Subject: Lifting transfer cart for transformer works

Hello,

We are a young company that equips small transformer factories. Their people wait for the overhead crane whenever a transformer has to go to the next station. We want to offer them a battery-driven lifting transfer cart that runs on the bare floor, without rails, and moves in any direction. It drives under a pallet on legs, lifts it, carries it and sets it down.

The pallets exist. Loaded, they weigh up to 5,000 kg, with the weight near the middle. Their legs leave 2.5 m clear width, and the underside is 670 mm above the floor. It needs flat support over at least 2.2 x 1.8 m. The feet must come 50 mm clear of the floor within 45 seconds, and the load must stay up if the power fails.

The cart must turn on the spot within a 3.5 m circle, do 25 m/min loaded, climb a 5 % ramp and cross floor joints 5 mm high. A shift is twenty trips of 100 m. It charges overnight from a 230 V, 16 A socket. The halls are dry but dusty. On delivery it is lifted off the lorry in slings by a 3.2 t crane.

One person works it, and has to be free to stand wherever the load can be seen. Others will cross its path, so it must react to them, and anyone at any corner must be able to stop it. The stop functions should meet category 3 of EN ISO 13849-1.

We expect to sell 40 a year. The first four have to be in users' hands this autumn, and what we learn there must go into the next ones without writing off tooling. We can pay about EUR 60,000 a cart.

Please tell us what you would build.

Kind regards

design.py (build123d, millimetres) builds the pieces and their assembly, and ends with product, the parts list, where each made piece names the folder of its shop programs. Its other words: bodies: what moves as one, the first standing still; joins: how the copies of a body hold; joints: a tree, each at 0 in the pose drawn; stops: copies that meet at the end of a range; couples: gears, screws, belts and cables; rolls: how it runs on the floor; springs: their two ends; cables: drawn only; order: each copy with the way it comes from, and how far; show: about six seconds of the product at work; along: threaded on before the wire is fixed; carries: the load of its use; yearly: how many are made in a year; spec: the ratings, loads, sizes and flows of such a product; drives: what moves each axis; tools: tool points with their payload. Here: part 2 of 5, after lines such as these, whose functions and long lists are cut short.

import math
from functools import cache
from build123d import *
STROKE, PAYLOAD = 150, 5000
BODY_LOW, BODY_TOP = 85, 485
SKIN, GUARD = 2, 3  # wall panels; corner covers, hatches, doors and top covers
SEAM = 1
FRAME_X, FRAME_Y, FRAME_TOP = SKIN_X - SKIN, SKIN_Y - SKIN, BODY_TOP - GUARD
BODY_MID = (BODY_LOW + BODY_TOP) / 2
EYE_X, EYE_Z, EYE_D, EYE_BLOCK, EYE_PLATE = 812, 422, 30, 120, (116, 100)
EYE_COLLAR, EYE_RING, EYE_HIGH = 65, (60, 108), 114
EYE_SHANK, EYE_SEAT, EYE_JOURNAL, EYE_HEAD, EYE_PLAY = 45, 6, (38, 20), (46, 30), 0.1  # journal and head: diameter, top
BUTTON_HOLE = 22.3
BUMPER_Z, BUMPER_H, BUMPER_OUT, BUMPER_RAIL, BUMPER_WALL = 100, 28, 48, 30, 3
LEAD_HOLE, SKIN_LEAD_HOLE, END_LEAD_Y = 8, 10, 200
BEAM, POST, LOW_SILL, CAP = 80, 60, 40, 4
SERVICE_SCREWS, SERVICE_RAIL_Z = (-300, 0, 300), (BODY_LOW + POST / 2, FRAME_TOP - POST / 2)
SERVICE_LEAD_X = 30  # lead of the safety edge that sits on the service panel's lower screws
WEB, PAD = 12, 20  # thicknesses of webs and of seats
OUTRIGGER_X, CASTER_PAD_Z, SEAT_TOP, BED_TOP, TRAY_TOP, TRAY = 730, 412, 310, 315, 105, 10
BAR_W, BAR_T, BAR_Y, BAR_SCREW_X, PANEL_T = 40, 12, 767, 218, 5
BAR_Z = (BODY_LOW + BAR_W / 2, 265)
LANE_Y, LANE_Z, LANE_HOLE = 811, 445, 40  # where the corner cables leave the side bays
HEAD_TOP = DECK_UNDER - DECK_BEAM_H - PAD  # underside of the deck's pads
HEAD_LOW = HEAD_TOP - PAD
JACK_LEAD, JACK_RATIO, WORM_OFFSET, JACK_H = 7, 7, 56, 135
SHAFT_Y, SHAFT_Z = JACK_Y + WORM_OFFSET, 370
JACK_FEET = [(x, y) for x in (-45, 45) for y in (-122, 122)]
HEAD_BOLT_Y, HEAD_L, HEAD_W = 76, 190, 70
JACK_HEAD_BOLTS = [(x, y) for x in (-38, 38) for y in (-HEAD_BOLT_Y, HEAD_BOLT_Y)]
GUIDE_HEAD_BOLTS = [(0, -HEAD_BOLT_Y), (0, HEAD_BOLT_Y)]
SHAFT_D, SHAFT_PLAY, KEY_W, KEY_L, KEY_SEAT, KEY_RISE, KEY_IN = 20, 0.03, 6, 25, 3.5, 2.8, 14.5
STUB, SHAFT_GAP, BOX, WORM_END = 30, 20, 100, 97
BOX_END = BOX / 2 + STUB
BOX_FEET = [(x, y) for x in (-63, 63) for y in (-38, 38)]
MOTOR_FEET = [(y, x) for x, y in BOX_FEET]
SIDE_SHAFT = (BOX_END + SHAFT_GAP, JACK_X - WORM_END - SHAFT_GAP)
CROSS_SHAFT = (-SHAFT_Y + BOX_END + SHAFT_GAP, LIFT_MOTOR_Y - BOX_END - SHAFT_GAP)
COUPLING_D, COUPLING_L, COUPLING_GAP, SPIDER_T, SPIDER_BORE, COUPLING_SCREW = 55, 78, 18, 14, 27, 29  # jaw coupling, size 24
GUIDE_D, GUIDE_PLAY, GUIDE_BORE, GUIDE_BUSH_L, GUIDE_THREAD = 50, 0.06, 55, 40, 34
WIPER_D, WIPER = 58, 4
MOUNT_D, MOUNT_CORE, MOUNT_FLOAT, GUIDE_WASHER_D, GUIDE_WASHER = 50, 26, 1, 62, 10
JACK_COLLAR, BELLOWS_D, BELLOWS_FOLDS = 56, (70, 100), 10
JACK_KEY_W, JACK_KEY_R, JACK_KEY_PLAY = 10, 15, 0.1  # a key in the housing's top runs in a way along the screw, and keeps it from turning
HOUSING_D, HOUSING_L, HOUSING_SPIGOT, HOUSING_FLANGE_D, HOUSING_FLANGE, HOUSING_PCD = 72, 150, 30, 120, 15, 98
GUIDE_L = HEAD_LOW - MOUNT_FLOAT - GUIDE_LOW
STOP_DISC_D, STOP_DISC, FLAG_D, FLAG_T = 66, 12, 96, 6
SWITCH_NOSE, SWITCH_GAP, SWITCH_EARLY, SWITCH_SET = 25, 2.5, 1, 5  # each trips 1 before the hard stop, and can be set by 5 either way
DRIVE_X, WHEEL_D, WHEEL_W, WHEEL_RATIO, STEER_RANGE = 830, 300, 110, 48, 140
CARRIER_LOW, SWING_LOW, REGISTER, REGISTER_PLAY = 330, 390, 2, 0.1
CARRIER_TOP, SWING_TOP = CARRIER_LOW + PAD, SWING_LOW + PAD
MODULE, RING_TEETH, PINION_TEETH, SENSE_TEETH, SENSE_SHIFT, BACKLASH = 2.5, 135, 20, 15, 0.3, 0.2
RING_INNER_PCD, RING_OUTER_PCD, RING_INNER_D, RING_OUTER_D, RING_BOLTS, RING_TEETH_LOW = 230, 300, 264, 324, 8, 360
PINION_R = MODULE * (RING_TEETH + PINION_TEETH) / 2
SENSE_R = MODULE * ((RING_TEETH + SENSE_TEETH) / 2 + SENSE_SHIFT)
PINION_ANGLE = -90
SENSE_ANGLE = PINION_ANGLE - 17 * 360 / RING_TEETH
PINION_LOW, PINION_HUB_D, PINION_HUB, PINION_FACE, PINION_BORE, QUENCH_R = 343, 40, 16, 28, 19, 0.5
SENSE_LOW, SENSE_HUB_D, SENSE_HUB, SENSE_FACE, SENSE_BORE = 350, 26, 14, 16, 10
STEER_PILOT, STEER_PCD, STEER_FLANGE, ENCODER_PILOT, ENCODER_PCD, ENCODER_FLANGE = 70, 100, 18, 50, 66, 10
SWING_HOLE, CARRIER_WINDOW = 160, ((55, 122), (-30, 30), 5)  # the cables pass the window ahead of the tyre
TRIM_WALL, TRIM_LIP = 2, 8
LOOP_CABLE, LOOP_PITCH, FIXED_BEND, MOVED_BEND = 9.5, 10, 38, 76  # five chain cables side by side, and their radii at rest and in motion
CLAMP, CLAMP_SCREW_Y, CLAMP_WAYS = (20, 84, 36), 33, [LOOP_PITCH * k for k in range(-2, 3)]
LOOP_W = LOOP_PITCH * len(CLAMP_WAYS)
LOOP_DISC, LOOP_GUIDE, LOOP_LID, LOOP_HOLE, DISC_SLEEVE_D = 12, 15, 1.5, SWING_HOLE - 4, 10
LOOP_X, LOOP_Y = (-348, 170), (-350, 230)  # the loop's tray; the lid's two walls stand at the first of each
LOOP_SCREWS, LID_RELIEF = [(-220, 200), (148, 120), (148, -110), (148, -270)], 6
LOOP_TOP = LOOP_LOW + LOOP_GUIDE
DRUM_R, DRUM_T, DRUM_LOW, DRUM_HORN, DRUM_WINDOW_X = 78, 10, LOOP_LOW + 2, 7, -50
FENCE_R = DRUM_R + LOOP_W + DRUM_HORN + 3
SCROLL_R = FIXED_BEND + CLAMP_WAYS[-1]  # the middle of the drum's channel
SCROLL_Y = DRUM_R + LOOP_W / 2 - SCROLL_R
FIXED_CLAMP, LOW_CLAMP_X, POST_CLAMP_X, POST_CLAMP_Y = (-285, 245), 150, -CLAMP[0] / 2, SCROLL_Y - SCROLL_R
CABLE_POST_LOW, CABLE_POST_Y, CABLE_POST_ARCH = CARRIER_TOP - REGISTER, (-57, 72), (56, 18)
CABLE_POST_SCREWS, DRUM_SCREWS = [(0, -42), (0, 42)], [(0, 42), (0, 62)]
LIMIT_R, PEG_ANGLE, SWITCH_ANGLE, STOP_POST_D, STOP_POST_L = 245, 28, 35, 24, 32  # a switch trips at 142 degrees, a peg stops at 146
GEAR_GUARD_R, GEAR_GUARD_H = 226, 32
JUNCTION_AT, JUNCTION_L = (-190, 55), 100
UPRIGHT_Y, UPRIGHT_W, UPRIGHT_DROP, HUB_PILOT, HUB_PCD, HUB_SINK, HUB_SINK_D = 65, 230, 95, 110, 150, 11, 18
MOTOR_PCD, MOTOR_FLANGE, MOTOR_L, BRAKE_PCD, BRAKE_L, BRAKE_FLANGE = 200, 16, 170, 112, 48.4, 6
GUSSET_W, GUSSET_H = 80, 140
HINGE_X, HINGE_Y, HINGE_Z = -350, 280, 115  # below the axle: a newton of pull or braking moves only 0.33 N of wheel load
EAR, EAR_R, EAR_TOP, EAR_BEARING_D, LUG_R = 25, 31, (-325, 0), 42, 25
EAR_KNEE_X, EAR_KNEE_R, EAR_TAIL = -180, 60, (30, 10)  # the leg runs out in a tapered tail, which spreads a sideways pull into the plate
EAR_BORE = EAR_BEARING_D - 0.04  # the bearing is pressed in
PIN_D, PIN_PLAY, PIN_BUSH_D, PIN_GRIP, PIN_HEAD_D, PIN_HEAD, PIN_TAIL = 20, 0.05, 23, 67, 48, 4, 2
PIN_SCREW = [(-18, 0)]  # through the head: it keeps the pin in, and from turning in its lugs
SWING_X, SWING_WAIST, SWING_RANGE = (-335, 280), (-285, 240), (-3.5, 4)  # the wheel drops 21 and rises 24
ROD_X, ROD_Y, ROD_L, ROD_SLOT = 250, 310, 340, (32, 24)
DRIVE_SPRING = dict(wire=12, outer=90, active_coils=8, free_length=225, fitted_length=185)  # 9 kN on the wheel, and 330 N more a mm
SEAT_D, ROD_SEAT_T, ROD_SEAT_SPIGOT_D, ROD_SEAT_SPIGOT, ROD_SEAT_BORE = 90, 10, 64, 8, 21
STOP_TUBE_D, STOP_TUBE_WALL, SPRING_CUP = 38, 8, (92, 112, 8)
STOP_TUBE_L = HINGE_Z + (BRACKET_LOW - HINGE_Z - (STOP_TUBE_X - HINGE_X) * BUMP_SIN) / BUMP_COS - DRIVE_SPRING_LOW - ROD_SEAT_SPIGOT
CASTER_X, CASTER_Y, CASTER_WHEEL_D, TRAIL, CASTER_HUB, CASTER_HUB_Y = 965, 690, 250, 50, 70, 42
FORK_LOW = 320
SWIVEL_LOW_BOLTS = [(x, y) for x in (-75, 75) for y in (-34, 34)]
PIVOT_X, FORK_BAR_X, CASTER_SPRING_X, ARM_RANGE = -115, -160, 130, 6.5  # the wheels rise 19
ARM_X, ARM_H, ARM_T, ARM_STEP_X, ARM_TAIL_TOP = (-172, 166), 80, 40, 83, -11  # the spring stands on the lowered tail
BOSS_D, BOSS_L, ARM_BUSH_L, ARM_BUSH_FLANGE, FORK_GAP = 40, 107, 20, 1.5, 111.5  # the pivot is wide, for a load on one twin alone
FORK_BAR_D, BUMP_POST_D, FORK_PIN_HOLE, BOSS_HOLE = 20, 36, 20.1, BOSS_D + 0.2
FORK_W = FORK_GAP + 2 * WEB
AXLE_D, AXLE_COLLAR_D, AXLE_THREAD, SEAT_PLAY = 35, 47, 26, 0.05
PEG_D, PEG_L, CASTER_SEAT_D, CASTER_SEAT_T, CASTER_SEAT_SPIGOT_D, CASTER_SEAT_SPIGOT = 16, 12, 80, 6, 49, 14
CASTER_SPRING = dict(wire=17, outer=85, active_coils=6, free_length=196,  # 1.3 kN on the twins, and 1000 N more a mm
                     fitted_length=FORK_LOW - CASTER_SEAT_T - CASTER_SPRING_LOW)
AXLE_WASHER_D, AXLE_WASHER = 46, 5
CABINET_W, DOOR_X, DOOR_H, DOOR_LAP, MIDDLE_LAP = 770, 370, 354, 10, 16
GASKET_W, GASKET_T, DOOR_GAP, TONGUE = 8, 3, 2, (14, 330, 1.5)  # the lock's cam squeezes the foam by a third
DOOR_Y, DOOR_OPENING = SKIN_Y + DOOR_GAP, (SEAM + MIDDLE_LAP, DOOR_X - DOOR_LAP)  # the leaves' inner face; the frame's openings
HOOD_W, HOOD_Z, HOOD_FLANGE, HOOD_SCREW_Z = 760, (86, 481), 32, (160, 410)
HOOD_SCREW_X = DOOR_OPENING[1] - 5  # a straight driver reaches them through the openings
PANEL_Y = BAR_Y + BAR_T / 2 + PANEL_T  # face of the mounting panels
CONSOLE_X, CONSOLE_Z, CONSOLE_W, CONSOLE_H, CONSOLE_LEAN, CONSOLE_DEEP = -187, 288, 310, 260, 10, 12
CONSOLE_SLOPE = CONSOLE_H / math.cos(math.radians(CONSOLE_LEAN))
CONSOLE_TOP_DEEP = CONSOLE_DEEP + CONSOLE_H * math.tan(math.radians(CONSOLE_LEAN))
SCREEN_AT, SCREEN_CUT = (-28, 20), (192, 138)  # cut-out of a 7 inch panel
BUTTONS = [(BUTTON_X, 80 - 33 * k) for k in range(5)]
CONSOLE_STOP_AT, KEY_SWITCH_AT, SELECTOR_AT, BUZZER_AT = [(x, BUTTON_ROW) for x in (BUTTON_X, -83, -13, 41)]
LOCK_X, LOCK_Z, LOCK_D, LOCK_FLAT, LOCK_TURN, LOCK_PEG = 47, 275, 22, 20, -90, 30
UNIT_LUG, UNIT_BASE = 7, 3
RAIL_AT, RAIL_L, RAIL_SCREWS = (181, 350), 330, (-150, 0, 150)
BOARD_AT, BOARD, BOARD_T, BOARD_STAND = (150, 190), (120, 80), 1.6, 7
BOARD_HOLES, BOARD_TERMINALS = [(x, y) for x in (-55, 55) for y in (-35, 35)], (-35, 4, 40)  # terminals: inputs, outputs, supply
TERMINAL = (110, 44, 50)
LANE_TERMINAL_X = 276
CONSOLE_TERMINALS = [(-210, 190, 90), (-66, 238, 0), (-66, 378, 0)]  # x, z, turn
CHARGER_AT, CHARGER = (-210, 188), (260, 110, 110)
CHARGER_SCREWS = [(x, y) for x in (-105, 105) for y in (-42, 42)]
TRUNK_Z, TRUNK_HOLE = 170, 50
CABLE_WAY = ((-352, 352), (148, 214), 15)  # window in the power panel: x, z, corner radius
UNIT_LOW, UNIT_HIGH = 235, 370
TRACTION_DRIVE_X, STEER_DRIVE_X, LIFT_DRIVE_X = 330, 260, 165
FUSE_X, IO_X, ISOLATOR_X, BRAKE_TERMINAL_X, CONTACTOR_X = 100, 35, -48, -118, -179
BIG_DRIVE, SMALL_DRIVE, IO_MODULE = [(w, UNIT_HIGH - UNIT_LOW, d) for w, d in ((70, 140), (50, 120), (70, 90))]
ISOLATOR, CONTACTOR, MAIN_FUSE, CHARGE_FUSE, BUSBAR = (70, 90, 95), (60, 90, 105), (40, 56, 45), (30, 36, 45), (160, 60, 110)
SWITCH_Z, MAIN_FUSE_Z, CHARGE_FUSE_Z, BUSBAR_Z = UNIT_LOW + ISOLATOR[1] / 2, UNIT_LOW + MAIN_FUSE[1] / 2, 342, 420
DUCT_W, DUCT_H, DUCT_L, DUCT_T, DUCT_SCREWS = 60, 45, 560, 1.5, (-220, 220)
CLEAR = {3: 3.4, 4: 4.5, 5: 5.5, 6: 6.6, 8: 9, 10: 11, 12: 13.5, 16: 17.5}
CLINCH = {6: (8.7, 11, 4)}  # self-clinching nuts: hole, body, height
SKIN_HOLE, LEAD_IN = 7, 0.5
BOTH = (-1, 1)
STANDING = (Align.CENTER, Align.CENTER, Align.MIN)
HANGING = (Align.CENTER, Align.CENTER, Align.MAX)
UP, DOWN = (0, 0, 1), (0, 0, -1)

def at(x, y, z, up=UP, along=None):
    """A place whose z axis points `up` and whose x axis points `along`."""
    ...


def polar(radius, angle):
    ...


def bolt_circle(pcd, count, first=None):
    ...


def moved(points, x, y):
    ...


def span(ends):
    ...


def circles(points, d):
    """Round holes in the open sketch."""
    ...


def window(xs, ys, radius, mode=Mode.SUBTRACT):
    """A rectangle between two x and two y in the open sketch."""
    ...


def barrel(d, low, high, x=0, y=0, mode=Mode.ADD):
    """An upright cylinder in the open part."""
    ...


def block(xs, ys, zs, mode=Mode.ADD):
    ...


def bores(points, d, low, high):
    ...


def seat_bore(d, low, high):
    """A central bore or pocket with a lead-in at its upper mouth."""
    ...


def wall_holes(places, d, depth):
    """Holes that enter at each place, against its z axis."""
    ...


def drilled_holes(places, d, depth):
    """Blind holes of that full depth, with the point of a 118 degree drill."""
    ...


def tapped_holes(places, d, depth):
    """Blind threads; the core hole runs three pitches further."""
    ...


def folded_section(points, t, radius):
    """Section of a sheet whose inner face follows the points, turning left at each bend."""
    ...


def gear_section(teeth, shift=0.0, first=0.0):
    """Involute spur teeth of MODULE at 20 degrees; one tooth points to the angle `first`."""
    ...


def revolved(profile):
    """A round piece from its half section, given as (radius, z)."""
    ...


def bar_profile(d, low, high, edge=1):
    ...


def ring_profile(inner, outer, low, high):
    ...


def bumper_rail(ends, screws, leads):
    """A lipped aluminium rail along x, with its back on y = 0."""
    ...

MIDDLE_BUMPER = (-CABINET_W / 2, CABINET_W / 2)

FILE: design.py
def make_middle_bumper_rail():
    return bumper_rail(MIDDLE_BUMPER, SERVICE_SCREWS, [SERVICE_LEAD_X])


# ---------------------------------------------------------------- cabinet
def door_opening(x, grow, mode):
    with Locations((x, BODY_MID)):
        RectangleRounded(span(DOOR_OPENING) + 2 * grow, DOOR_H - 2 * DOOR_LAP + 2 * grow, 4 + grow, mode=mode)


def make_cabinet_frame():
    with BuildPart() as frame:
        with BuildSketch():
            window((-CABINET_W / 2, CABINET_W / 2), (BODY_LOW, BODY_TOP), 1, Mode.ADD)
            for s in BOTH:
                door_opening(s * sum(DOOR_OPENING) / 2, 0, Mode.SUBTRACT)
        extrude(amount=SKIN)
    return frame.part


def make_door_gasket():  # drawn before it is squeezed
    with BuildPart() as gasket:
        with BuildSketch():
            door_opening(0, GASKET_W, Mode.ADD)
            door_opening(0, 0, Mode.SUBTRACT)
        extrude(amount=GASKET_T)
    return gasket.part


def make_console_tongue():
    """Lies behind the seam of the two leaves, so that the locked door keeps the console shut."""
    with BuildPart() as tongue:
        with BuildSketch():
            RectangleRounded(*TONGUE[:2], 2)
        extrude(amount=TONGUE[2])
    return tongue.part


HOOD_DEEP, HOOD_SIDE_H, HOOD_MID = FRAME_Y - PANEL_Y, span(HOOD_Z) - 2 * SKIN, sum(HOOD_Z) / 2


def hood_side(hand):
    """The outer face lies on z = 0, x runs from the mounting panel to the front, and the flange rises along z."""
    with BuildPart() as side:
        extrude(Plane.XZ * folded_section([(SKIN, HOOD_FLANGE), (SKIN, SKIN), (HOOD_DEEP, SKIN)], SKIN, SKIN), amount=HOOD_SIDE_H / 2,
                both=True)
        bores([(LANE_Y - PANEL_Y, hand * (LANE_Z - HOOD_MID))], LANE_HOLE, 0, SKIN)
        wall_holes([at(0, hand * (z - HOOD_MID), HOOD_W / 2 - HOOD_SCREW_X, (-1, 0, 0)) for z in HOOD_SCREW_Z], CLEAR[5], SKIN)
    return side.part


def make_front_cabinet_side():
    return hood_side(-1)


def make_rear_cabinet_side():
    return hood_side(1)


def make_cabinet_lid():
    with BuildPart() as lid:
        with BuildSketch():
            Rectangle(HOOD_W, HOOD_DEEP)
        extrude(amount=SKIN)
    return lid.part


def make_console_front():
    with BuildPart() as front:
        with BuildSketch():
            window((-DOOR_X, -SEAM), (BODY_MID - DOOR_H / 2, BODY_MID + DOOR_H / 2), 2, Mode.ADD)
            with Locations((CONSOLE_X, CONSOLE_Z)):
                Rectangle(CONSOLE_W, CONSOLE_H, mode=Mode.SUBTRACT)
        extrude(amount=GUARD)
    return front.part


def make_door():
    with BuildPart() as door:
        with BuildSketch():
            window((SEAM, DOOR_X), (BODY_MID - DOOR_H / 2, BODY_MID + DOOR_H / 2), 2, Mode.ADD)
            with BuildSketch(mode=Mode.SUBTRACT):  # two flats keep the lock from turning
                with Locations((LOCK_X, LOCK_Z)):
                    Circle(LOCK_D / 2 + 0.15)
                    Rectangle(2 * LOCK_D, LOCK_FLAT + 0.3, mode=Mode.INTERSECT)
        extrude(amount=GUARD)
    return door.part


CONSOLE_HOLES = BUTTONS + [CONSOLE_STOP_AT, KEY_SWITCH_AT, SELECTOR_AT, BUZZER_AT]


def make_console():
    """The leaning face lies on z = 0; sill and roof reach forward to the front."""
    half = CONSOLE_SLOPE / 2
    sill, roof = polar(CONSOLE_DEEP, 90 + CONSOLE_LEAN), polar(CONSOLE_TOP_DEEP, 90 + CONSOLE_LEAN)
    with BuildPart() as console:
        extrude(Plane.YZ * folded_section([(sill[0] - half, sill[1]), (-half, 0), (half, 0), (roof[0] + half, roof[1])], SKIN, SKIN),
                amount=CONSOLE_W / 2, both=True)
        bores(CONSOLE_HOLES, BUTTON_HOLE, -SKIN, 0)
        with Locations(SCREEN_AT):
            Box(*SCREEN_CUT, SKIN, align=HANGING, mode=Mode.SUBTRACT)
    return console.part


def make_console_cheek():
    half = CONSOLE_H / 2 + SKIN
    with BuildPart() as cheek:
        with BuildSketch():
            Polygon((0, -half), (CONSOLE_DEEP + 2 * SKIN, -half), (CONSOLE_TOP_DEEP + 2 * SKIN, half), (0, half), align=None)
        extrude(amount=SKIN)
    return cheek.part


def lugs(x, z, size, turn=0):
    """Where the two screws of a panel unit stand; its lugs lie along its height, turned by `turn`."""
    return [(x + u, z + v) for u, v in (polar(size[1] / 2 + UNIT_LUG, turn + a) for a in (90, 270))]


TERMINAL_BOX, BUSBAR_BOX = [(h, w, d) for w, h, d in (TERMINAL, BUSBAR)]
LANE_TERMINALS = [(s * LANE_TERMINAL_X, LANE_Z, 90) for s in BOTH]
CABINET_TERMINALS = LANE_TERMINALS + CONSOLE_TERMINALS
CONTROL_SCREWS = [p for x, z, turn in CABINET_TERMINALS for p in lugs(x, z, TERMINAL_BOX, turn)]
UNIT_Z = (UNIT_LOW + UNIT_HIGH) / 2
POWER_UNITS = {  # size, and x, z, turn of each copy
    "Traction drive": (BIG_DRIVE, [(s * TRACTION_DRIVE_X, UNIT_Z, 0) for s in BOTH]),
    "Steering drive": (SMALL_DRIVE, [(s * STEER_DRIVE_X, UNIT_Z, 0) for s in BOTH]),
    "Lift drive": (BIG_DRIVE, [(LIFT_DRIVE_X, UNIT_Z, 0)]),
    "Input module": (IO_MODULE, [(IO_X, UNIT_Z, 0)]),
    "Main fuse": (MAIN_FUSE, [(FUSE_X, MAIN_FUSE_Z, 0)]),
    "Charge fuse": (CHARGE_FUSE, [(FUSE_X, CHARGE_FUSE_Z, 0)]),
    "Isolator": (ISOLATOR, [(ISOLATOR_X, SWITCH_Z, 0)]),
    "Contactor": (CONTACTOR, [(CONTACTOR_X, SWITCH_Z, 0)]),
    "Distribution block": (BUSBAR_BOX, [(0, BUSBAR_Z, 90)]),
    "Terminal block": (TERMINAL_BOX, LANE_TERMINALS + [(BRAKE_TERMINAL_X, UNIT_Z, 0)]),
}
POWER_SCREWS = [p for size, places in POWER_UNITS.values() for x, z, turn in places for p in lugs(x, z, size, turn)]
BAR_SCREWS = [(s * BAR_SCREW_X, z) for s in BOTH for z in BAR_Z]
HOOD_SCREWS = [(s * HOOD_SCREW_X, z) for s in BOTH for z in HOOD_SCREW_Z]
STANDOFF_HOLE = 4.2


def make_control_panel():
    with BuildPart() as panel:
        with BuildSketch():
            window((-HOOD_W / 2, HOOD_W / 2), HOOD_Z, 2, Mode.ADD)
            circles(BAR_SCREWS, CLEAR[8])
            circles(moved(CHARGER_SCREWS, *CHARGER_AT), CLEAR[5])
            circles(HOOD_SCREWS + CONTROL_SCREWS + [(RAIL_AT[0] + x, RAIL_AT[1]) for x in RAIL_SCREWS], 5)
            circles(moved(BOARD_HOLES, *BOARD_AT), STANDOFF_HOLE)
            circles([(0, TRUNK_Z)], TRUNK_HOLE)
        extrude(amount=PANEL_T)
    return panel.part


def make_power_panel():
    with BuildPart() as panel:
        with BuildSketch():
            window((-HOOD_W / 2, HOOD_W / 2), HOOD_Z, 2, Mode.ADD)
            circles(BAR_SCREWS, CLEAR[8])
            circles(POWER_SCREWS, 5)
            window(*CABLE_WAY)
        extrude(amount=PANEL_T)
    return panel.part


def make_cable_duct():
    half = DUCT_W / 2
    with BuildPart() as duct:
        extrude(Plane.XZ * folded_section([(-half, DUCT_H), (-half, DUCT_T), (half, DUCT_T), (half, DUCT_H)], DUCT_T, DUCT_T),
                amount=DUCT_L / 2, both=True)
        bores([(0, y) for y in DUCT_SCREWS], CLEAR[6], 0, DUCT_T)
    return duct.part


def make_driver_board():
    with BuildPart() as board:
        with BuildSketch():
            Rectangle(*BOARD)
            circles(BOARD_HOLES, 3.2)
        extrude(amount=BOARD_T)
    return board.part


# ---------------------------------------------------------------- lift train
def line_shaft(length, edge=0):
    with BuildPart() as shaft:
        Cylinder(SHAFT_D / 2, length, rotation=(0, 90, 0))  # bright bar, h9
        if edge:
            chamfer(shaft.edges().filter_by(GeomType.CIRCLE), edge)
        with BuildSketch(Plane.XY.offset(SHAFT_D / 2)):
            with GridLocations(length - 2 * KEY_IN, 0, 2, 1):
                SlotOverall(KEY_L, KEY_W)  # DIN 6885
        extrude(amount=-KEY_SEAT, mode=Mode.SUBTRACT)
    return shaft.part


def make_side_shaft():
    return line_shaft(span(SIDE_SHAFT), edge=1)


def make_cross_shaft():
    return line_shaft(span(CROSS_SHAFT))  # too long for the lathe; its couplings have the lead-in


def sleeve_profile(bore, outer, low, high, edge=1):
    r, big = bore / 2, outer / 2
    return [(r + edge, low), (big - edge, low), (big, low + edge), (big, high - edge), (big - edge, high), (r + edge, high),
            (r, high - edge), (r, low + edge)]


HOUSING_PROFILE = [
    (WIPER_D / 2 + LEAD_IN, 0), (HOUSING_D / 2 - 1, 0), (HOUSING_D / 2, 1), (HOUSING_D / 2, HOUSING_SPIGOT),
    (HOUSING_FLANGE_D / 2, HOUSING_SPIGOT),
    (HOUSING_FLANGE_D / 2, HOUSING_SPIGOT + HOUSING_FLANGE), (HOUSING_D / 2, HOUSING_SPIGOT + HOUSING_FLANGE),
    (HOUSING_D / 2, HOUSING_L - 1), (HOUSING_D / 2 - 1, HOUSING_L),
    (WIPER_D / 2 + LEAD_IN, HOUSING_L), (WIPER_D / 2, HOUSING_L - LEAD_IN), (WIPER_D / 2, HOUSING_L - WIPER),
    (GUIDE_BORE / 2 + LEAD_IN, HOUSING_L - WIPER), (GUIDE_BORE / 2, HOUSING_L - WIPER - LEAD_IN), (GUIDE_BORE / 2, WIPER + LEAD_IN),
    (GUIDE_BORE / 2 + LEAD_IN, WIPER), (WIPER_D / 2, WIPER), (WIPER_D / 2, LEAD_IN)]


def make_guide_housing():
    with BuildPart() as housing:
        add(revolved(HOUSING_PROFILE))  # bored H7 for two wrapped bushes 50 x 55 x 40, with a wiper at each end
        bores(bolt_circle(HOUSING_PCD, 4, 0), CLEAR[10], HOUSING_SPIGOT, HOUSING_SPIGOT + HOUSING_FLANGE)
    return housing.part


def make_guide_post():
    with BuildPart() as post:
        add(revolved(bar_profile(GUIDE_D, 0, GUIDE_L)))  # shafting, ground to h6
        tapped_holes([at(0, 0, GUIDE_L)], 12, AXLE_THREAD)
        tapped_holes([at(0, 0, 0, DOWN)], 16, GUIDE_THREAD)
    return post.part


def make_guide_head():
    with BuildPart() as head:
        Box(HEAD_L, HEAD_W, PAD, align=STANDING)
        bores([(y, x) for x, y in GUIDE_HEAD_BOLTS], 16, 0, PAD)
        seat_bore(MOUNT_D, 0, PAD)
    return head.part


def washer(d, t, screw):
    with BuildPart() as disc:
        with BuildSketch():
            Circle(d / 2)
            circles([(0, 0)], CLEAR[screw])
        extrude(amount=t)
    return disc.part


def make_stop_disc():
    return washer(STOP_DISC_D, STOP_DISC, 16)


def make_guide_washer():
    """Stands clear of the head, and catches it when the stop disc ends the stroke."""
    return washer(GUIDE_WASHER_D, GUIDE_WASHER, 12)


def make_switch_flag():
    return washer(FLAG_D, FLAG_T, 16)


# ---------------------------------------------------------------- steered drive unit
PINION_AT, SENSE_AT = polar(PINION_R, PINION_ANGLE), polar(SENSE_R, SENSE_ANGLE)
PEGS, LIMIT_SWITCHES = ([polar(LIMIT_R, s * a) for s in BOTH] for a in (PEG_ANGLE, SWITCH_ANGLE))
STEER_SCREWS, ENCODER_SCREWS = bolt_circle(STEER_PCD, 4), bolt_circle(ENCODER_PCD, 3, 225)
JUNCTION = (50, JUNCTION_L, 40)
RODS = [(ROD_X, s * ROD_Y) for s in BOTH]
CLAMP_SCREWS = [(0, s * CLAMP_SCREW_Y) for s in BOTH]
FIXED_CLAMP_SCREWS = moved([(y, x) for x, y in CLAMP_SCREWS], *FIXED_CLAMP)
CLAMP_ROOM_X, CLAMP_ROOM_Y = ([middle + s * (size / 2 + 2) for s in BOTH] for middle, size in zip((POST_CLAMP_X, POST_CLAMP_Y), CLAMP))
SWING_TOOLING, UPRIGHT_TOOLING, CARRIER_TOOLING = ([(x, y) for x in xs for y in ys] for xs, ys in (
    ((-250, 250), (-70, 70)), ((-60, 60), (140,)), ((-160, 190), (-70, 120))))  # for the mill's fixtures
EAR_TOOLING = [(25, 65), (85, 210)]


def make_swing_plate():
    """Drawn with the ring's register upward."""
    (near, far), (neck, narrow), ears, wide = SWING_X, SWING_WAIST, HINGE_Y + EAR / 2 + 12, ROD_Y + 32
    half = [(neck, 190), (near, narrow), (near, ears), (ROD_X - 70, ears), (ROD_X - 35, wide), (far, wide)]
    with BuildPart() as plate:
        with BuildSketch() as flat:
            Polygon(*[(x, s * y) for s in BOTH for x, y in half[::-s]], align=None)
            fillet(flat.vertices(), 10)
            circles([(0, 0)], SWING_HOLE)
            circles(bolt_circle(RING_OUTER_PCD, RING_BOLTS), CLEAR[12])
            circles(RODS, 20)
            circles(SWING_TOOLING, CLEAR[6])
            circles([(x, -y) for x, y in LOOP_SCREWS + FIXED_CLAMP_SCREWS], 6)
        extrude(amount=PAD)
        seat_bore(RING_OUTER_D + REGISTER_PLAY, PAD - REGISTER, PAD)
    return plate.part


def make_swing_ear():
    """A leg from the hinge, at the origin, up to the swing plate."""
    top, (back, front) = SWING_LOW - HINGE_Z, [x - HINGE_X for x in EAR_TOP]
    knee, tip = (EAR_KNEE_X - HINGE_X, top - EAR_TAIL[0]), (front, top - EAR_TAIL[1])
    with BuildPart() as ear:
        with BuildSketch() as flat:
            Circle(EAR_R)
            Polygon(polar(EAR_R, 170), polar(EAR_R, -30), knee, tip, (front, top), (back, top), align=None)
            fillet(flat.vertices().sort_by_distance((*knee, 0))[0], EAR_KNEE_R)
            circles([(0, 0)], EAR_BORE)
            circles(EAR_TOOLING, CLEAR[6])
        extrude(amount=EAR)
        seat_bore(EAR_BORE, 0, EAR)
    return ear.part


def make_loop_disc():
    """The cable loop slides on it, over the heads of the ring's screws."""
    with BuildPart() as disc:
        with BuildSketch():
            window(*[(low - LOOP_LID, high) for low, high in (LOOP_X, LOOP_Y)], LID_RELIEF, Mode.ADD)
            circles([(0, 0)], LOOP_HOLE)
            circles(bolt_circle(RING_OUTER_PCD, RING_BOLTS), 22)
            circles(LOOP_SCREWS, DISC_SLEEVE_D + 2)
        extrude(amount=LOOP_DISC)
    return disc.part


def make_loop_guide():
    """A fence that keeps the wound cables on the drum; it is open toward the corner in which they roll."""
    near, low = FIXED_CLAMP[0] + CLAMP[1] / 2, LOOP_Y[0] + LID_RELIEF
    with BuildPart() as guide:
        with BuildSketch() as flat:
            window((near, LOOP_X[1]), (low, LOOP_Y[1]), 0, Mode.ADD)
            Circle(FENCE_R, mode=Mode.SUBTRACT)
            window((LOOP_X[0], 0), (LOOP_Y[0], 110), 0)
            window((LOOP_X[0], 125), (LOOP_Y[0], 0), 0)
            fillet(flat.vertices(), 20)
            circles(LOOP_SCREWS, DISC_SLEEVE_D + 2)
        extrude(amount=LOOP_GUIDE)
    return guide.part


def make_loop_lid():
    """Its underside lies on z = 0. Two walls reach down to the disc, and the loop rolls along them."""
    (x0, x1), (y0, y1), t = LOOP_X, LOOP_Y, LOOP_LID
    with BuildPart() as lid:
        block((x0 + LID_RELIEF, x1), (y0 + LID_RELIEF, y1), (0, t))
        for plane, edge, along in ((Plane.XZ.offset(-y1), x0, Vector(0, LID_RELIEF - span(LOOP_Y))),
                                   (Plane.YZ.offset(x1), y0, Vector(LID_RELIEF - span(LOOP_X), 0))):
            extrude(plane * folded_section([(edge + LID_RELIEF, 0), (edge, 0), (edge, -LOOP_GUIDE)], t, t), amount=along.length, dir=along)
        bores([(0, 0)], LOOP_HOLE, 0, t)
        bores(LOOP_SCREWS, SKIN_HOLE, 0, t)
    return lid.part


def make_disc_sleeve():
    """It takes the screw's preload off the plastic."""
    return revolved(ring_profile(CLEAR[6], DISC_SLEEVE_D, 0, LOOP_TOP - SWING_TOP))


def make_loop_drum():
    """The loop winds onto its rim. A channel between nose and horn holds the cables still on their way in to the clamp."""
    channel, horn = (CenterArc((0, SCROLL_Y), r, -90, 180) for r in (SCROLL_R, SCROLL_R + (LOOP_W + DRUM_HORN) / 2))
    with BuildPart() as drum:
        with BuildSketch() as flat:
            Circle(DRUM_R)
            SlotArc(horn, DRUM_HORN)
            SlotArc(channel, LOOP_W, mode=Mode.SUBTRACT)
            window(CLAMP_ROOM_X, CLAMP_ROOM_Y, 0)
            window((DRUM_WINDOW_X, 0), [POST_CLAMP_Y + s * (LOOP_W / 2 + 2) for s in BOTH], 0)  # the cables turn down here
            fillet(flat.vertices().filter_by_position(Axis.Y, -DRUM_R, SCROLL_Y), 3)
            circles(moved(DRUM_SCREWS, POST_CLAMP_X, 0), CLEAR[6])
        extrude(amount=DRUM_T)
    return drum.part


def make_cable_post():
    """Stands on the carrier inside the ring, and takes clamp and drum round with the wheel. Its y axis points up; the cables pass its arch."""
    (near, far), step = CABLE_POST_Y, CLAMP_ROOM_Y[1]
    seat, top = SWING_TOP - CABLE_POST_LOW, DRUM_LOW - CABLE_POST_LOW
    with BuildPart() as post:
        with BuildSketch():
            Polygon((near, 0), (far, 0), (far, top), (step, top), (step, seat), (near, seat), align=None)
            RectangleRounded(CABLE_POST_ARCH[0], 2 * CABLE_POST_ARCH[1], 8, mode=Mode.SUBTRACT)
        extrude(amount=PAD)
        tapped_holes([at(POST_CLAMP_Y + y, seat, PAD / 2, (0, 1, 0)) for _, y in CLAMP_SCREWS], 6, 15)
        tapped_holes([at(y, top, PAD / 2, (0, 1, 0)) for _, y in DRUM_SCREWS], 6, 15)
        tapped_holes([at(y, 0, PAD / 2, (0, -1, 0)) for _, y in CABLE_POST_SCREWS], 8, 16)
    return post.part


def make_stop_post():
    with BuildPart() as post:
        barrel(STOP_POST_D, 0, STOP_POST_L)
    return post.part

def make_gear_guard():
    """A hoop round ring, pinion and encoder gear; it keeps fingers and cables out of the mesh."""
    return revolved(ring_profile(2 * GEAR_GUARD_R, 2 * (GEAR_GUARD_R + GUARD), 0, GEAR_GUARD_H))


def make_carrier():
    with BuildPart() as carrier:
        with BuildSketch() as flat:
            Polygon((245, -135), (245, 135), (205, 180), (-125, 180), (-222, 130), (-222, -20), (-178, -165), (-62, -250), (62, -250),
                    (205, -180), align=None)
            fillet(flat.vertices(), 20)
            window(*CARRIER_WINDOW)
            circles(moved(CABLE_POST_SCREWS, POST_CLAMP_X, 0), CLEAR[8])
            circles(moved(CLAMP_SCREWS, LOW_CLAMP_X, 0) + moved(STEER_SCREWS, *PINION_AT), 6)
            circles(CARRIER_TOOLING, CLEAR[6])
            circles(bolt_circle(RING_INNER_PCD, RING_BOLTS), CLEAR[12])
            circles([PINION_AT], STEER_PILOT)
            circles([SENSE_AT], ENCODER_PILOT)
            circles(PEGS, 16)
            circles(LIMIT_SWITCHES, 12)  # M12 x 1
            circles(lugs(*JUNCTION_AT, JUNCTION), 5)
        extrude(amount=PAD)
        seat_bore(RING_INNER_D + REGISTER_PLAY, PAD - REGISTER, PAD)
        tapped_holes([at(x, y, 0, DOWN) for x, y in moved(ENCODER_SCREWS, *SENSE_AT)], 4, 12)
    return carrier.part


def make_upright():
    """The axle is the z axis; the motor bears on the upper face."""
    with BuildPart() as upright:
        with BuildSketch() as flat:
            window((-UPRIGHT_W / 2, UPRIGHT_W / 2), (-UPRIGHT_DROP, CARRIER_LOW - WHEEL_D / 2), 0, Mode.ADD)
            fillet(flat.vertices().group_by(Axis.Y)[0], 25)
            circles(bolt_circle(HUB_PCD, 8), CLEAR[10])
            circles(bolt_circle(MOTOR_PCD, 4), 12)
            circles(UPRIGHT_TOOLING, CLEAR[6])
        extrude(amount=PAD)
        seat_bore(HUB_PILOT, 0, PAD)
        bores(bolt_circle(HUB_PCD, 8), HUB_SINK_D, PAD - HUB_SINK, PAD)
    return upright.part


def make_gusset():
    with BuildPart() as gusset:
        with BuildSketch():
            Polygon((12, 0), (GUSSET_W, 0), (GUSSET_W, -12), (12, -GUSSET_H), (0, -GUSSET_H), (0, -12), align=None)
        extrude(amount=WEB)
    return gusset.part


def gear_profile(bore, hub_d, hub, face, tip_d):
    r, top = bore / 2, hub + face
    return [(r + 0.5, 0), (hub_d / 2 - 0.5, 0), (hub_d / 2, 0.5), (hub_d / 2, hub), (tip_d / 2, hub), (tip_d / 2, top), (r + 0.5, top),
            (r, top - 0.5), (r, 0.5)]


PINION_PROFILE = gear_profile(PINION_BORE, PINION_HUB_D, PINION_HUB, PINION_FACE, MODULE * (PINION_TEETH + 2))
PINION_KEYWAY = (0, PINION_BORE / 2 + KEY_RISE)
SENSE_PROFILE = gear_profile(SENSE_BORE, SENSE_HUB_D, SENSE_HUB, SENSE_FACE, MODULE * (SENSE_TEETH + 2 + 2 * SENSE_SHIFT))


def make_pinion():
    top = PINION_HUB + PINION_FACE
    with BuildPart() as pinion:
        with BuildSketch(Plane.XY.offset(PINION_HUB)) as teeth:
            add(gear_section(PINION_TEETH))
            fillet(teeth.vertices().sort_by_distance((0, 0, 0))[:2 * PINION_TEETH], 0.38 * MODULE)
        extrude(amount=PINION_FACE, dir=UP)
        barrel(PINION_HUB_D, 0, PINION_HUB)
        add(revolved(PINION_PROFILE), mode=Mode.INTERSECT)
        fillet(pinion.edges().filter_by_position(Axis.Z, PINION_HUB - 0.1, PINION_HUB + 0.1).sort_by(SortBy.LENGTH)[-1], QUENCH_R)
        with BuildSketch():
            window(PINION_KEYWAY, (-KEY_W / 2, KEY_W / 2), QUENCH_R, Mode.ADD)
        extrude(amount=top, mode=Mode.SUBTRACT)
        wall_holes([at(-PINION_HUB_D / 2, 0, PINION_HUB / 2, (-1, 0, 0))], 6, PINION_HUB_D / 2)
    return pinion.part


def make_encoder_gear():
    with BuildPart() as gear:
        extrude(Plane.XY.offset(SENSE_HUB) * gear_section(SENSE_TEETH, SENSE_SHIFT), amount=SENSE_FACE, dir=UP)
        barrel(SENSE_HUB_D, 0, SENSE_HUB)
        add(revolved(SENSE_PROFILE), mode=Mode.INTERSECT)
        wall_holes([at(-SENSE_HUB_D / 2, 0, SENSE_HUB / 2, (-1, 0, 0))], 4, SENSE_HUB_D / 2)
    return gear.part


PIN_R, PIN_END = (PIN_D - PIN_PLAY) / 2, PIN_GRIP + PIN_TAIL
PIN_PROFILE = [(0, -PIN_HEAD), (PIN_HEAD_D / 2, -PIN_HEAD), (PIN_HEAD_D / 2, 0), (PIN_R, 0), (PIN_R, PIN_END - 1), (PIN_R - 1, PIN_END),
               (0, PIN_END)]


def make_pivot_pin():
    with BuildPart() as pin:
        add(revolved(PIN_PROFILE))
        bores(PIN_SCREW, CLEAR[6], -PIN_HEAD, 0)
    return pin.part


ROD_SEAT_PROFILE = [
    (ROD_SEAT_BORE / 2, -ROD_SEAT_T), (SEAT_D / 2 - 1, -ROD_SEAT_T), (SEAT_D / 2, 1 - ROD_SEAT_T), (SEAT_D / 2, 0),
    (ROD_SEAT_SPIGOT_D / 2, 0),
    (ROD_SEAT_SPIGOT_D / 2, ROD_SEAT_SPIGOT - 1), (ROD_SEAT_SPIGOT_D / 2 - 1, ROD_SEAT_SPIGOT), (ROD_SEAT_BORE / 2, ROD_SEAT_SPIGOT)]


def make_rod_seat():
    return revolved(ROD_SEAT_PROFILE)


def make_stop_tube():
    return revolved(ring_profile(STOP_TUBE_D - 2 * STOP_TUBE_WALL, STOP_TUBE_D, 0, STOP_TUBE_L))


def coil(spring):
    return revolved(ring_profile(spring["outer"] - 2 * spring["wire"], spring["outer"], 0, spring["fitted_length"]))


def make_drive_spring():
    return coil(DRIVE_SPRING)


# ---------------------------------------------------------------- sprung twin caster
AXLE_Z = CASTER_WHEEL_D / 2
FORK_BAR_Z = AXLE_Z + (ARM_H + FORK_BAR_D) / 2  # the arm's nose rests under it
BUMP_POST_LOW = AXLE_Z + (TRAIL + BUMP_POST_D / 2 - PIVOT_X) * math.tan(math.radians(ARM_RANGE)) + ARM_H / 2 / math.cos(math.radians(ARM_RANGE))


def make_fork_plate():
    with BuildPart() as plate:
        with BuildSketch() as flat:
            Polygon((-125, -82), (80, -82), (CASTER_SPRING_X + 40, -40), (CASTER_SPRING_X + 40, 40), (80, 82), (-125, 82), align=None)
            fillet(flat.vertices(), 15)
            circles(SWIVEL_LOW_BOLTS, CLEAR[16])
            circles([(CASTER_SPRING_X, 0)], PEG_D)
        extrude(amount=PAD)
    return plate.part


def make_fork_cheek():
    """Its rear edge follows the wheel at full bump."""
    low, nose = AXLE_Z - 30, FORK_BAR_X - 25
    with BuildPart() as cheek:
        with BuildSketch() as flat:
            Polygon((-112, FORK_LOW), (nose, FORK_BAR_Z + 15), (nose + 30, low), (PIVOT_X + 28, low), (PIVOT_X + 28, AXLE_Z + 60), (-20, 280),
                    (60, FORK_LOW - 20), (60, FORK_LOW), align=None)
            fillet(flat.vertices().filter_by_position(Axis.Y, 0, FORK_LOW - 21), 20)
            circles([(PIVOT_X, AXLE_Z)], FORK_PIN_HOLE)
        extrude(amount=WEB)
    return cheek.part


def make_fork_bar():
    with BuildPart() as bar:
        Cylinder(FORK_BAR_D / 2, FORK_GAP)
    return bar.part


def make_bump_post():
    with BuildPart() as post:
        barrel(BUMP_POST_D, BUMP_POST_LOW, FORK_LOW)
    return post.part


def make_caster_arm():
    """A flat bar along x; y is upward, the pin and the axle lie along z."""
    with BuildPart() as arm:
        with BuildSketch():
            window(ARM_X, (-ARM_H / 2, ARM_H / 2), 0, Mode.ADD)
            window((ARM_STEP_X, ARM_X[1]), (ARM_TAIL_TOP, ARM_H), 0)
            circles([(PIVOT_X, 0)], BOSS_HOLE)
            circles([(TRAIL, 0)], AXLE_D)
        extrude(amount=ARM_T / 2, both=True)
        drilled_holes([at(CASTER_SPRING_X, ARM_TAIL_TOP, 0, (0, 1, 0))], PEG_D, PEG_L + 4)
    return arm.part


def make_arm_boss():
    return revolved(ring_profile(PIN_BUSH_D, BOSS_D, -BOSS_L / 2, BOSS_L / 2))


AXLE_END = CASTER_HUB_Y + CASTER_HUB - 0.5
AXLE_PROFILE, CASTER_PIN_PROFILE = bar_profile(AXLE_D - SHAFT_PLAY, -AXLE_END, AXLE_END), bar_profile(PIN_D, 0.25 - FORK_W / 2, FORK_W / 2 - 0.25)


def tapped_bar(profile):
    """A plain bar, with no shoulder to notch it; a screw and washer at each end clamp what it carries."""
    end = profile[-1][1]
    with BuildPart() as bar:
        add(revolved(profile))
        tapped_holes([at(0, 0, end), at(0, 0, -end, DOWN)], 12, AXLE_THREAD)
    return bar.part


def make_caster_axle():
    return tapped_bar(AXLE_PROFILE)


def make_caster_pin():
    return tapped_bar(CASTER_PIN_PROFILE)


def make_axle_washer():
    return washer(AXLE_WASHER_D, AXLE_WASHER, 12)


AXLE_SPACER_PROFILE = sleeve_profile(AXLE_D + 0.1, AXLE_COLLAR_D, 0, CASTER_HUB_Y - ARM_T / 2, edge=LEAD_IN)


def make_axle_spacer():
    """The axle's end screws clamp the arm between two of these and the wheels' inner rings."""
    return revolved(AXLE_SPACER_PROFILE)


PEG_R, CASTER_SEAT_TOP = (PEG_D - SEAT_PLAY) / 2, CASTER_SEAT_T + CASTER_SEAT_SPIGOT
CASTER_SEAT_PROFILE = [
    (0, -PEG_L), (PEG_R - 1, -PEG_L), (PEG_R, 2 - PEG_L), (PEG_R, 0), (CASTER_SEAT_D / 2, 0), (CASTER_SEAT_D / 2, CASTER_SEAT_T),
    (CASTER_SEAT_SPIGOT_D / 2, CASTER_SEAT_T),
    (CASTER_SEAT_SPIGOT_D / 2, CASTER_SEAT_TOP - 2), (CASTER_SEAT_SPIGOT_D / 2 - 2, CASTER_SEAT_TOP), (0, CASTER_SEAT_TOP)]


def make_caster_spring_seat():
    return revolved(CASTER_SEAT_PROFILE)


def make_caster_spring():
    return coil(CASTER_SPRING)


# ---------------------------------------------------------------- standard parts
CAP_HEAD = {3: (5.5, 2.5), 4: (7, 3), 5: (8.5, 4), 6: (10, 5), 8: (13, 6), 10: (16, 8), 12: (18, 10), 16: (24, 14)}  # ISO 4762: head, key
BUTTON_HEAD = {5: (9.5, 2.75, 3), 6: (10.5, 3.3, 4)}  # ISO 7380: head, height, key
HEX_HEAD = {12: (18, 7.5)}  # ISO 4017: across flats, height
NUT = {4: (7, 3.2), 12: (18, 6), 20: (30, 18)}  # ISO 4032, M12 to ISO 4035: across flats, height


def hexagon(across):
    with BuildSketch() as section:
        RegularPolygon(across / 2, 6, major_radius=False)
    return section.sketch


@cache
def make_screw(standard, d, length):
    """The head bears on z = 0; a set screw hangs under it."""
    if standard == "ISO4762":
        (head, key), top = CAP_HEAD[d], d
        crown = [(head / 2, 0), (head / 2, 0.9 * d), (head / 2 - 0.1 * d, d)]
    elif standard == "ISO7380":
        head, top, key = BUTTON_HEAD[d]
        crown = [(head / 2, 0), (head / 2, 0.15 * top), (0.4 * head, 0.62 * top), (0.24 * head, top)]
    else:
        crown, top, key = [], 0, d / 2
    with BuildPart() as screw:
        add(revolved([(0, -length), (d / 2 - 0.5, -length), (d / 2, 0.5 - length), (d / 2, 0), *crown, (0, top)]))
        if standard != "ROD":
            extrude(Plane.XY.offset(top) * hexagon(key), amount=0.6 * top or d / 2, dir=DOWN, mode=Mode.SUBTRACT)
    return screw.part


def make_hexagon_screw(d, length):
    with BuildPart() as screw:
        add(make_screw("ROD", d, length))
        extrude(hexagon(HEX_HEAD[d][0]), amount=HEX_HEAD[d][1])
    return screw.part


def make_nut(d):
    with BuildPart() as nut:
        extrude(hexagon(NUT[d][0]), amount=NUT[d][1])
        bores([(0, 0)], d, 0, NUT[d][1])
    return nut.part


def make_clinch_nut(d):
    hole, body, high = CLINCH[d]
    return revolved([(d / 2, -0.9), (hole / 2, -0.9), (hole / 2, 0), (body / 2, 0), (body / 2, high), (d / 2, high)])


def make_standoff():
    return revolved(ring_profile(3, STANDOFF_HOLE, 0, BOARD_STAND + PANEL_T))


def make_bush(bore, outer, length):
    return revolved([(bore / 2, 0), (outer / 2 - 0.4, 0), (outer / 2, 1), (outer / 2, length - 1), (outer / 2 - 0.4, length),
                     (bore / 2, length)])


def make_flanged_bush():
    """The flange bears on z = 0."""
    r, big = (PIN_D + PIN_PLAY) / 2, PIN_BUSH_D / 2
    return revolved([(r, -ARM_BUSH_L), (big - 0.4, -ARM_BUSH_L), (big, 1 - ARM_BUSH_L), (big, 0), (15, 0), (15, ARM_BUSH_FLANGE),
                     (r, ARM_BUSH_FLANGE)])


def make_spherical_bearing():  # ISO 12240-1 GEH20; its ball is drawn in one with the outer ring
    half = [(PIN_D / 2, EAR / 2), (12.6, EAR / 2), (15.8, 8), (EAR_BEARING_D / 2 - 0.6, 8), (EAR_BEARING_D / 2, 7.4)]
    return revolved([(r, s * z) for s in BOTH for r, z in half[::-s]])


def make_cable_clamp():
    """A split block whose five ways lie along x."""
    with BuildPart() as clamp:
        Box(*CLAMP, align=STANDING)
        wall_holes([at(CLAMP[0] / 2, y, CLAMP[2] / 2, (1, 0, 0)) for y in CLAMP_WAYS], LOOP_CABLE + 0.2, CLAMP[0])
        bores(CLAMP_SCREWS, CLEAR[6], 0, CLAMP[2])
    return clamp.part


def make_key():
    with BuildPart() as key:
        with BuildSketch():
            SlotOverall(KEY_L, KEY_W)
        extrude(amount=KEY_W)
        chamfer(key.edges().group_by(Axis.Z)[-1], 0.4)
    return key.part


def make_eye_bolt():
    """Its flange is drawn tight on z = 0, and leaves the ring free under the head."""
    with BuildPart() as bolt:
        add(revolved(bar_profile(EYE_D, -EYE_SHANK, EYE_SEAT, edge=2)))
        barrel(EYE_COLLAR, 0, EYE_SEAT)
        barrel(EYE_JOURNAL[0], EYE_SEAT, EYE_JOURNAL[1])
        barrel(EYE_HEAD[0], EYE_JOURNAL[1], EYE_HEAD[1])
        extrude(Plane.XY.offset(EYE_HEAD[1]) * hexagon(17), amount=10, dir=DOWN, mode=Mode.SUBTRACT)
    return bolt.part


EYE_CENTRE = EYE_HIGH - EYE_RING[1] / 2


def make_eye_ring():
    with BuildPart() as ring:
        barrel(EYE_COLLAR, EYE_SEAT + EYE_PLAY, EYE_JOURNAL[1] + 2)
        with Locations(Location((0, 0, EYE_CENTRE), (90, 0, 0))):
            Torus(sum(EYE_RING) / 4, span(EYE_RING) / 4)
        bores([(0, 0)], EYE_JOURNAL[0] + EYE_PLAY, 0, EYE_JOURNAL[1])
        bores([(0, 0)], EYE_HEAD[0] + 1, EYE_JOURNAL[1] - EYE_PLAY, EYE_CENTRE)
    return ring.part


def make_grommet(hole, t):
    bore, rim, lip = hole / 2 - 4, hole / 2 + 4, 2.2
    return revolved([(bore, -t - lip), (rim, -t - lip), (rim, -t), (hole / 2, -t), (hole / 2, 0), (rim, 0), (rim, lip), (bore, lip)])


def make_window_trim():
    xs, zs, radius = CABLE_WAY
    with BuildPart() as trim:
        for grow, low, high, mode in ((4, -PANEL_T - 2, -PANEL_T, Mode.ADD), (0, -PANEL_T, 0, Mode.ADD), (4, 0, 2, Mode.ADD),
                                      (-2, -PANEL_T - 2, 2, Mode.SUBTRACT)):
            with BuildSketch(Plane.XY.offset(low)):
                with Locations((0, sum(zs) / 2)):
                    RectangleRounded(span(xs) + 2 * grow, span(zs) + 2 * grow, radius + grow)
            extrude(amount=high - low, mode=mode)
    return trim.part


def make_carrier_trim():
    """A rubber channel on that edge of the carrier's window over which the cables bend. The edge lies on x = 0."""
    length, grip = (-LOOP_W / 2, LOOP_W / 2), PAD - REGISTER
    with BuildPart() as trim:
        block((-TRIM_LIP, TRIM_WALL), length, (-TRIM_WALL, grip + TRIM_WALL))
        block((-TRIM_LIP, 0), length, (0, grip), Mode.SUBTRACT)
        fillet(trim.edges().filter_by(Axis.Y).group_by(Axis.X)[-1], TRIM_WALL)
    return trim.part


LUG_T, LUG_NECK, LUG_REACH, LUG_RISE = 0.8, 11, 21.5, 2.5


def make_earth_lug():
    """The ring lies on z = 0; the barrel points to -x."""
    with BuildPart() as lug:
        barrel(12, 0, LUG_T)
        block((-LUG_NECK - 2, 0), (-1.7, 1.7), (0, LUG_T))
        with Locations(at(-LUG_NECK, 0, LUG_RISE, (-1, 0, 0))):
            Cylinder(2.45, LUG_REACH - LUG_NECK, align=STANDING)
        bores([(0, 0)], 6.4, 0, LUG_T)
    return lug.part


def make_cable_bush():
    r, end = LEAD_HOLE / 2 - 0.15, -POST - SKIN - BUMPER_WALL
    return revolved([(2.75, end), (r, end), (r, 0), (6, 0), (6, 1.5), (2.75, 1.5)])


# ---------------------------------------------------------------- bought units of the lift
WORM_Z = SHAFT_Z - SEAT_TOP
THRUST_Z = (WORM_Z - 37, WORM_Z + 20)  # bearings 51112, 60 x 85 x 17


def keyed_shaft(ends, middle, half):
    """A shaft along x, `middle` thick within `half`, whose ends carry keys on their undersides."""
    with BuildPart() as shaft:
        Cylinder(SHAFT_D / 2, 2 * ends, rotation=(0, 90, 0))
        Cylinder(middle / 2, 2 * half, rotation=(0, 90, 0))
        with Locations(*[at(s * (ends - KEY_IN), 0, KEY_SEAT - SHAFT_D / 2, DOWN) for s in BOTH]):
            add(make_key())
    return shaft.part


def make_jack_housing():
    with BuildPart() as housing:
        with BuildSketch():
            RectangleRounded(140, 284, 12)
            circles(JACK_FEET, CLEAR[16])
        extrude(amount=PAD)
        add(revolved([(0, -170), (30, -170), (30, 0), (60, 0), (60, 112), (42, 118), (42, JACK_H), (0, JACK_H)]))
        with Locations((0, WORM_OFFSET, WORM_Z)):
            Cylinder(30, 2 * (WORM_END - STUB), rotation=(0, 90, 0))
            Cylinder(SHAFT_D / 2 + 0.05, 2 * WORM_END, rotation=(0, 90, 0), mode=Mode.SUBTRACT)
            Cylinder(14, 100.2, rotation=(0, 90, 0), mode=Mode.SUBTRACT)
        low, high = THRUST_Z[0], THRUST_Z[1] + 17
        add(revolved([(0, -166), (24, -166), (24, low), (42.5, low), (42.5, low + 16), (47, low + 16), (47, high - 16), (42.5, high - 16),
                      (42.5, high), (20.3, high), (20.3, JACK_H), (0, JACK_H)]), mode=Mode.SUBTRACT)
        block([s * (JACK_KEY_W - JACK_KEY_PLAY) / 2 for s in BOTH], (JACK_KEY_R + JACK_KEY_PLAY, JACK_COLLAR / 2), (high, JACK_H))
    return housing.part


def make_jack_wheel():
    low, high = THRUST_Z
    return revolved([(20.1, low + 1), (29.95, low + 1), (29.95, low + 17), (42.3, low + 17), (42.3, WORM_Z - 10), (43, WORM_Z - 9),
                     (43, WORM_Z + 9), (42.3, WORM_Z + 10), (42.3, high), (29.95, high), (29.95, high + 16), (20.1, high + 16)])


def make_jack_bearing():
    return revolved([(30, 0), (42.5, 0), (42.5, 5), (39, 5), (39, 12), (42.3, 12), (42.3, 17), (30, 17), (30, 12), (33.5, 12), (33.5, 5),
                     (30, 5)])


def make_jack_worm():
    return keyed_shaft(WORM_END, 25, 50)


def make_jack_cap():
    """Covers the worm's free end."""
    return revolved([(13.5, 0), (15, 0), (15, STUB + 2), (0, STUB + 2), (0, STUB + 0.5), (13.5, STUB + 0.5)])


def make_jack_screw():
    low, high = HEAD_LOW - SEAT_TOP, HEAD_TOP - SEAT_TOP
    with BuildPart() as screw:
        barrel(40, -STROKE - 10, JACK_H)  # Tr40 x 7
        block([s * JACK_KEY_W / 2 for s in BOTH], (JACK_KEY_R, JACK_COLLAR / 2), (-STROKE - 10, JACK_H), Mode.SUBTRACT)
        barrel(JACK_COLLAR, JACK_H, low - 8)
        barrel(BELLOWS_D[0], low - 8, low)  # socket of the head's ball, which is drawn in one with it
        with BuildSketch(Plane.XY.offset(low)):
            RectangleRounded(120, HEAD_L, 15)
            circles(JACK_HEAD_BOLTS, 16)
        extrude(amount=high - low)
    return screw.part


BELLOWS_L = HEAD_LOW - SEAT_TOP - JACK_H


def make_jack_bellows():
    """Closed, between the housing's top and the head."""
    (small, big), step = [d / 2 for d in BELLOWS_D], BELLOWS_L / (2 * BELLOWS_FOLDS)
    line = [(big - 2 if k % 2 else small + 0.5, k * step) for k in range(2 * BELLOWS_FOLDS + 1)]
    return revolved(line + [(r + 2, z) for r, z in line[::-1]])


def make_guide_wiper():
    r = GUIDE_D / 2
    return revolved([(r + 1.5, 0), (WIPER_D / 2, 0), (WIPER_D / 2, WIPER), (r, WIPER), (r, WIPER - 1)])


def make_mount_core():
    return revolved(ring_profile(12.2, MOUNT_CORE, -MOUNT_FLOAT, PAD + MOUNT_FLOAT))


def make_mount_ring():
    return revolved(ring_profile(MOUNT_CORE, MOUNT_D - 4, 1, PAD - 1))


def make_mount_shell():
    return make_bush(MOUNT_D - 4, MOUNT_D, PAD)


def gear_case(feet):
    """A cube about the shafts' crossing, on a foot plate."""
    drop, reach = SHAFT_Z - BED_TOP, [2 * max(p[k] for p in feet) + 24 for k in (0, 1)]
    with BuildPart() as case:
        Box(BOX, BOX, BOX)
        chamfer(case.edges(), 5)
        with BuildSketch(Plane.XY.offset(-drop)):
            RectangleRounded(*reach, 8)
            circles(feet, CLEAR[10])
        extrude(amount=WEB)
    return case.part


def make_bevel_case():
    with BuildPart() as case:
        add(gear_case(BOX_FEET))
        Box(76, 76, 76, mode=Mode.SUBTRACT)
        Cylinder(SHAFT_D / 2 + 0.05, BOX, rotation=(0, 90, 0), mode=Mode.SUBTRACT)
        wall_holes([at(0, -BOX / 2, 0, (0, -1, 0))], SHAFT_D + 0.1, BOX / 2)
    return case.part


BEVEL_BLANK = [(0, 20), (19.3, 20), (29.3, 30), (24, 35), (15, 35), (15, 37.9), (0, 37.9)]


def make_bevel_output():
    with BuildPart() as shaft:
        add(keyed_shaft(BOX_END, 26, 37.9))
        with Locations(at(0, 0, 0, (1, 0, 0))):
            add(revolved(BEVEL_BLANK))
    return shaft.part


def make_bevel_input():
    with BuildPart() as shaft:
        with Locations(at(0, 0, 0, (0, -1, 0))):
            add(revolved(BEVEL_BLANK[:-1] + [(SHAFT_D / 2, 37.9), (SHAFT_D / 2, BOX_END), (0, BOX_END)]))
        with Locations(at(0, KEY_IN - BOX_END, KEY_SEAT - SHAFT_D / 2, DOWN, (0, 1, 0))):
            add(make_key())
    return shaft.part


LIFT_PLUGS = (LIFT_DRIVE_X + 12, 255)  # along the motor: power, brake and encoder


def make_lift_motor():
    with BuildPart() as motor:
        add(gear_case(MOTOR_FEET))
        with BuildSketch(Plane.YZ.offset(BOX / 2)):
            RectangleRounded(96, 96, 14)
        extrude(amount=190)
        wall_holes([at(0, BOX / 2, 0, (0, 1, 0))], SHAFT_D + 0.1, BOX)
        Cylinder(35.5, 60.2, rotation=(90, 0, 0), mode=Mode.SUBTRACT)
        with Locations(at(0, 0, 0, (1, 0, 0))):
            barrel(90, 240, 295)  # brake
            barrel(66, 295, 325)  # encoder
        with Locations(*[at(x, 40, 0, (0, 1, 0)) for x in LIFT_PLUGS]):
            barrel(22, 0, 20)
    return motor.part


def make_lift_motor_shaft():
    return keyed_shaft(BOX_END, 70, 30)


JAW_ANGLE, JAW_ROOT = 25, SPIDER_BORE / 2 + 3


def jaws(first):
    """Section of four jaws at the spider's lower face, the first about the angle `first`."""
    with BuildSketch(Plane.XY.offset(-SPIDER_T / 2)) as section:
        with PolarLocations(0, 4, first):
            Polygon((0, 0), polar(COUPLING_D, -JAW_ANGLE / 2), polar(COUPLING_D, JAW_ANGLE / 2), align=None)
        Circle(COUPLING_D / 2, mode=Mode.INTERSECT)
        Circle(JAW_ROOT, mode=Mode.SUBTRACT)
    return section.sketch


def make_coupling_hub():
    """The coupling's middle is z = 0; the keyway points to +x, and the set screw stands opposite."""
    with BuildPart() as hub:
        add(revolved(sleeve_profile(SHAFT_D + SHAFT_PLAY, COUPLING_D, COUPLING_GAP / 2, COUPLING_L / 2, edge=LEAD_IN)))
        extrude(jaws(22.5), amount=(SPIDER_T + COUPLING_GAP) / 2 + 1, dir=UP)
        block((0, SHAFT_D / 2 + KEY_RISE), (-KEY_W / 2, KEY_W / 2), (COUPLING_GAP / 2, COUPLING_L / 2), Mode.SUBTRACT)
        wall_holes([at(-COUPLING_D / 2, 0, COUPLING_SCREW, (-1, 0, 0))], 5, COUPLING_D / 2)
    return hub.part


def make_coupling_spider():
    with BuildPart() as spider:
        add(revolved(ring_profile(SPIDER_BORE, COUPLING_D - 1, -SPIDER_T / 2, SPIDER_T / 2)))
        for s in BOTH:
            extrude(jaws(s * 22.5), amount=SPIDER_T, dir=UP, mode=Mode.SUBTRACT)
    return spider.part


def make_proximity_switch():
    """M12 x 1 barrel with its lock nut bearing on z = 0; the sensing face looks up."""
    with BuildPart() as switch:
        barrel(12, -22, SWITCH_NOSE)
        extrude(hexagon(17), amount=4, dir=DOWN)
        barrel(9, -32, -22)
    return switch.part


# ---------------------------------------------------------------- bought units of the drives and casters
RACE_R, RACE_Z = RING_INNER_D / 2, 372
HUB_BEARING_Z = (-30, 17)
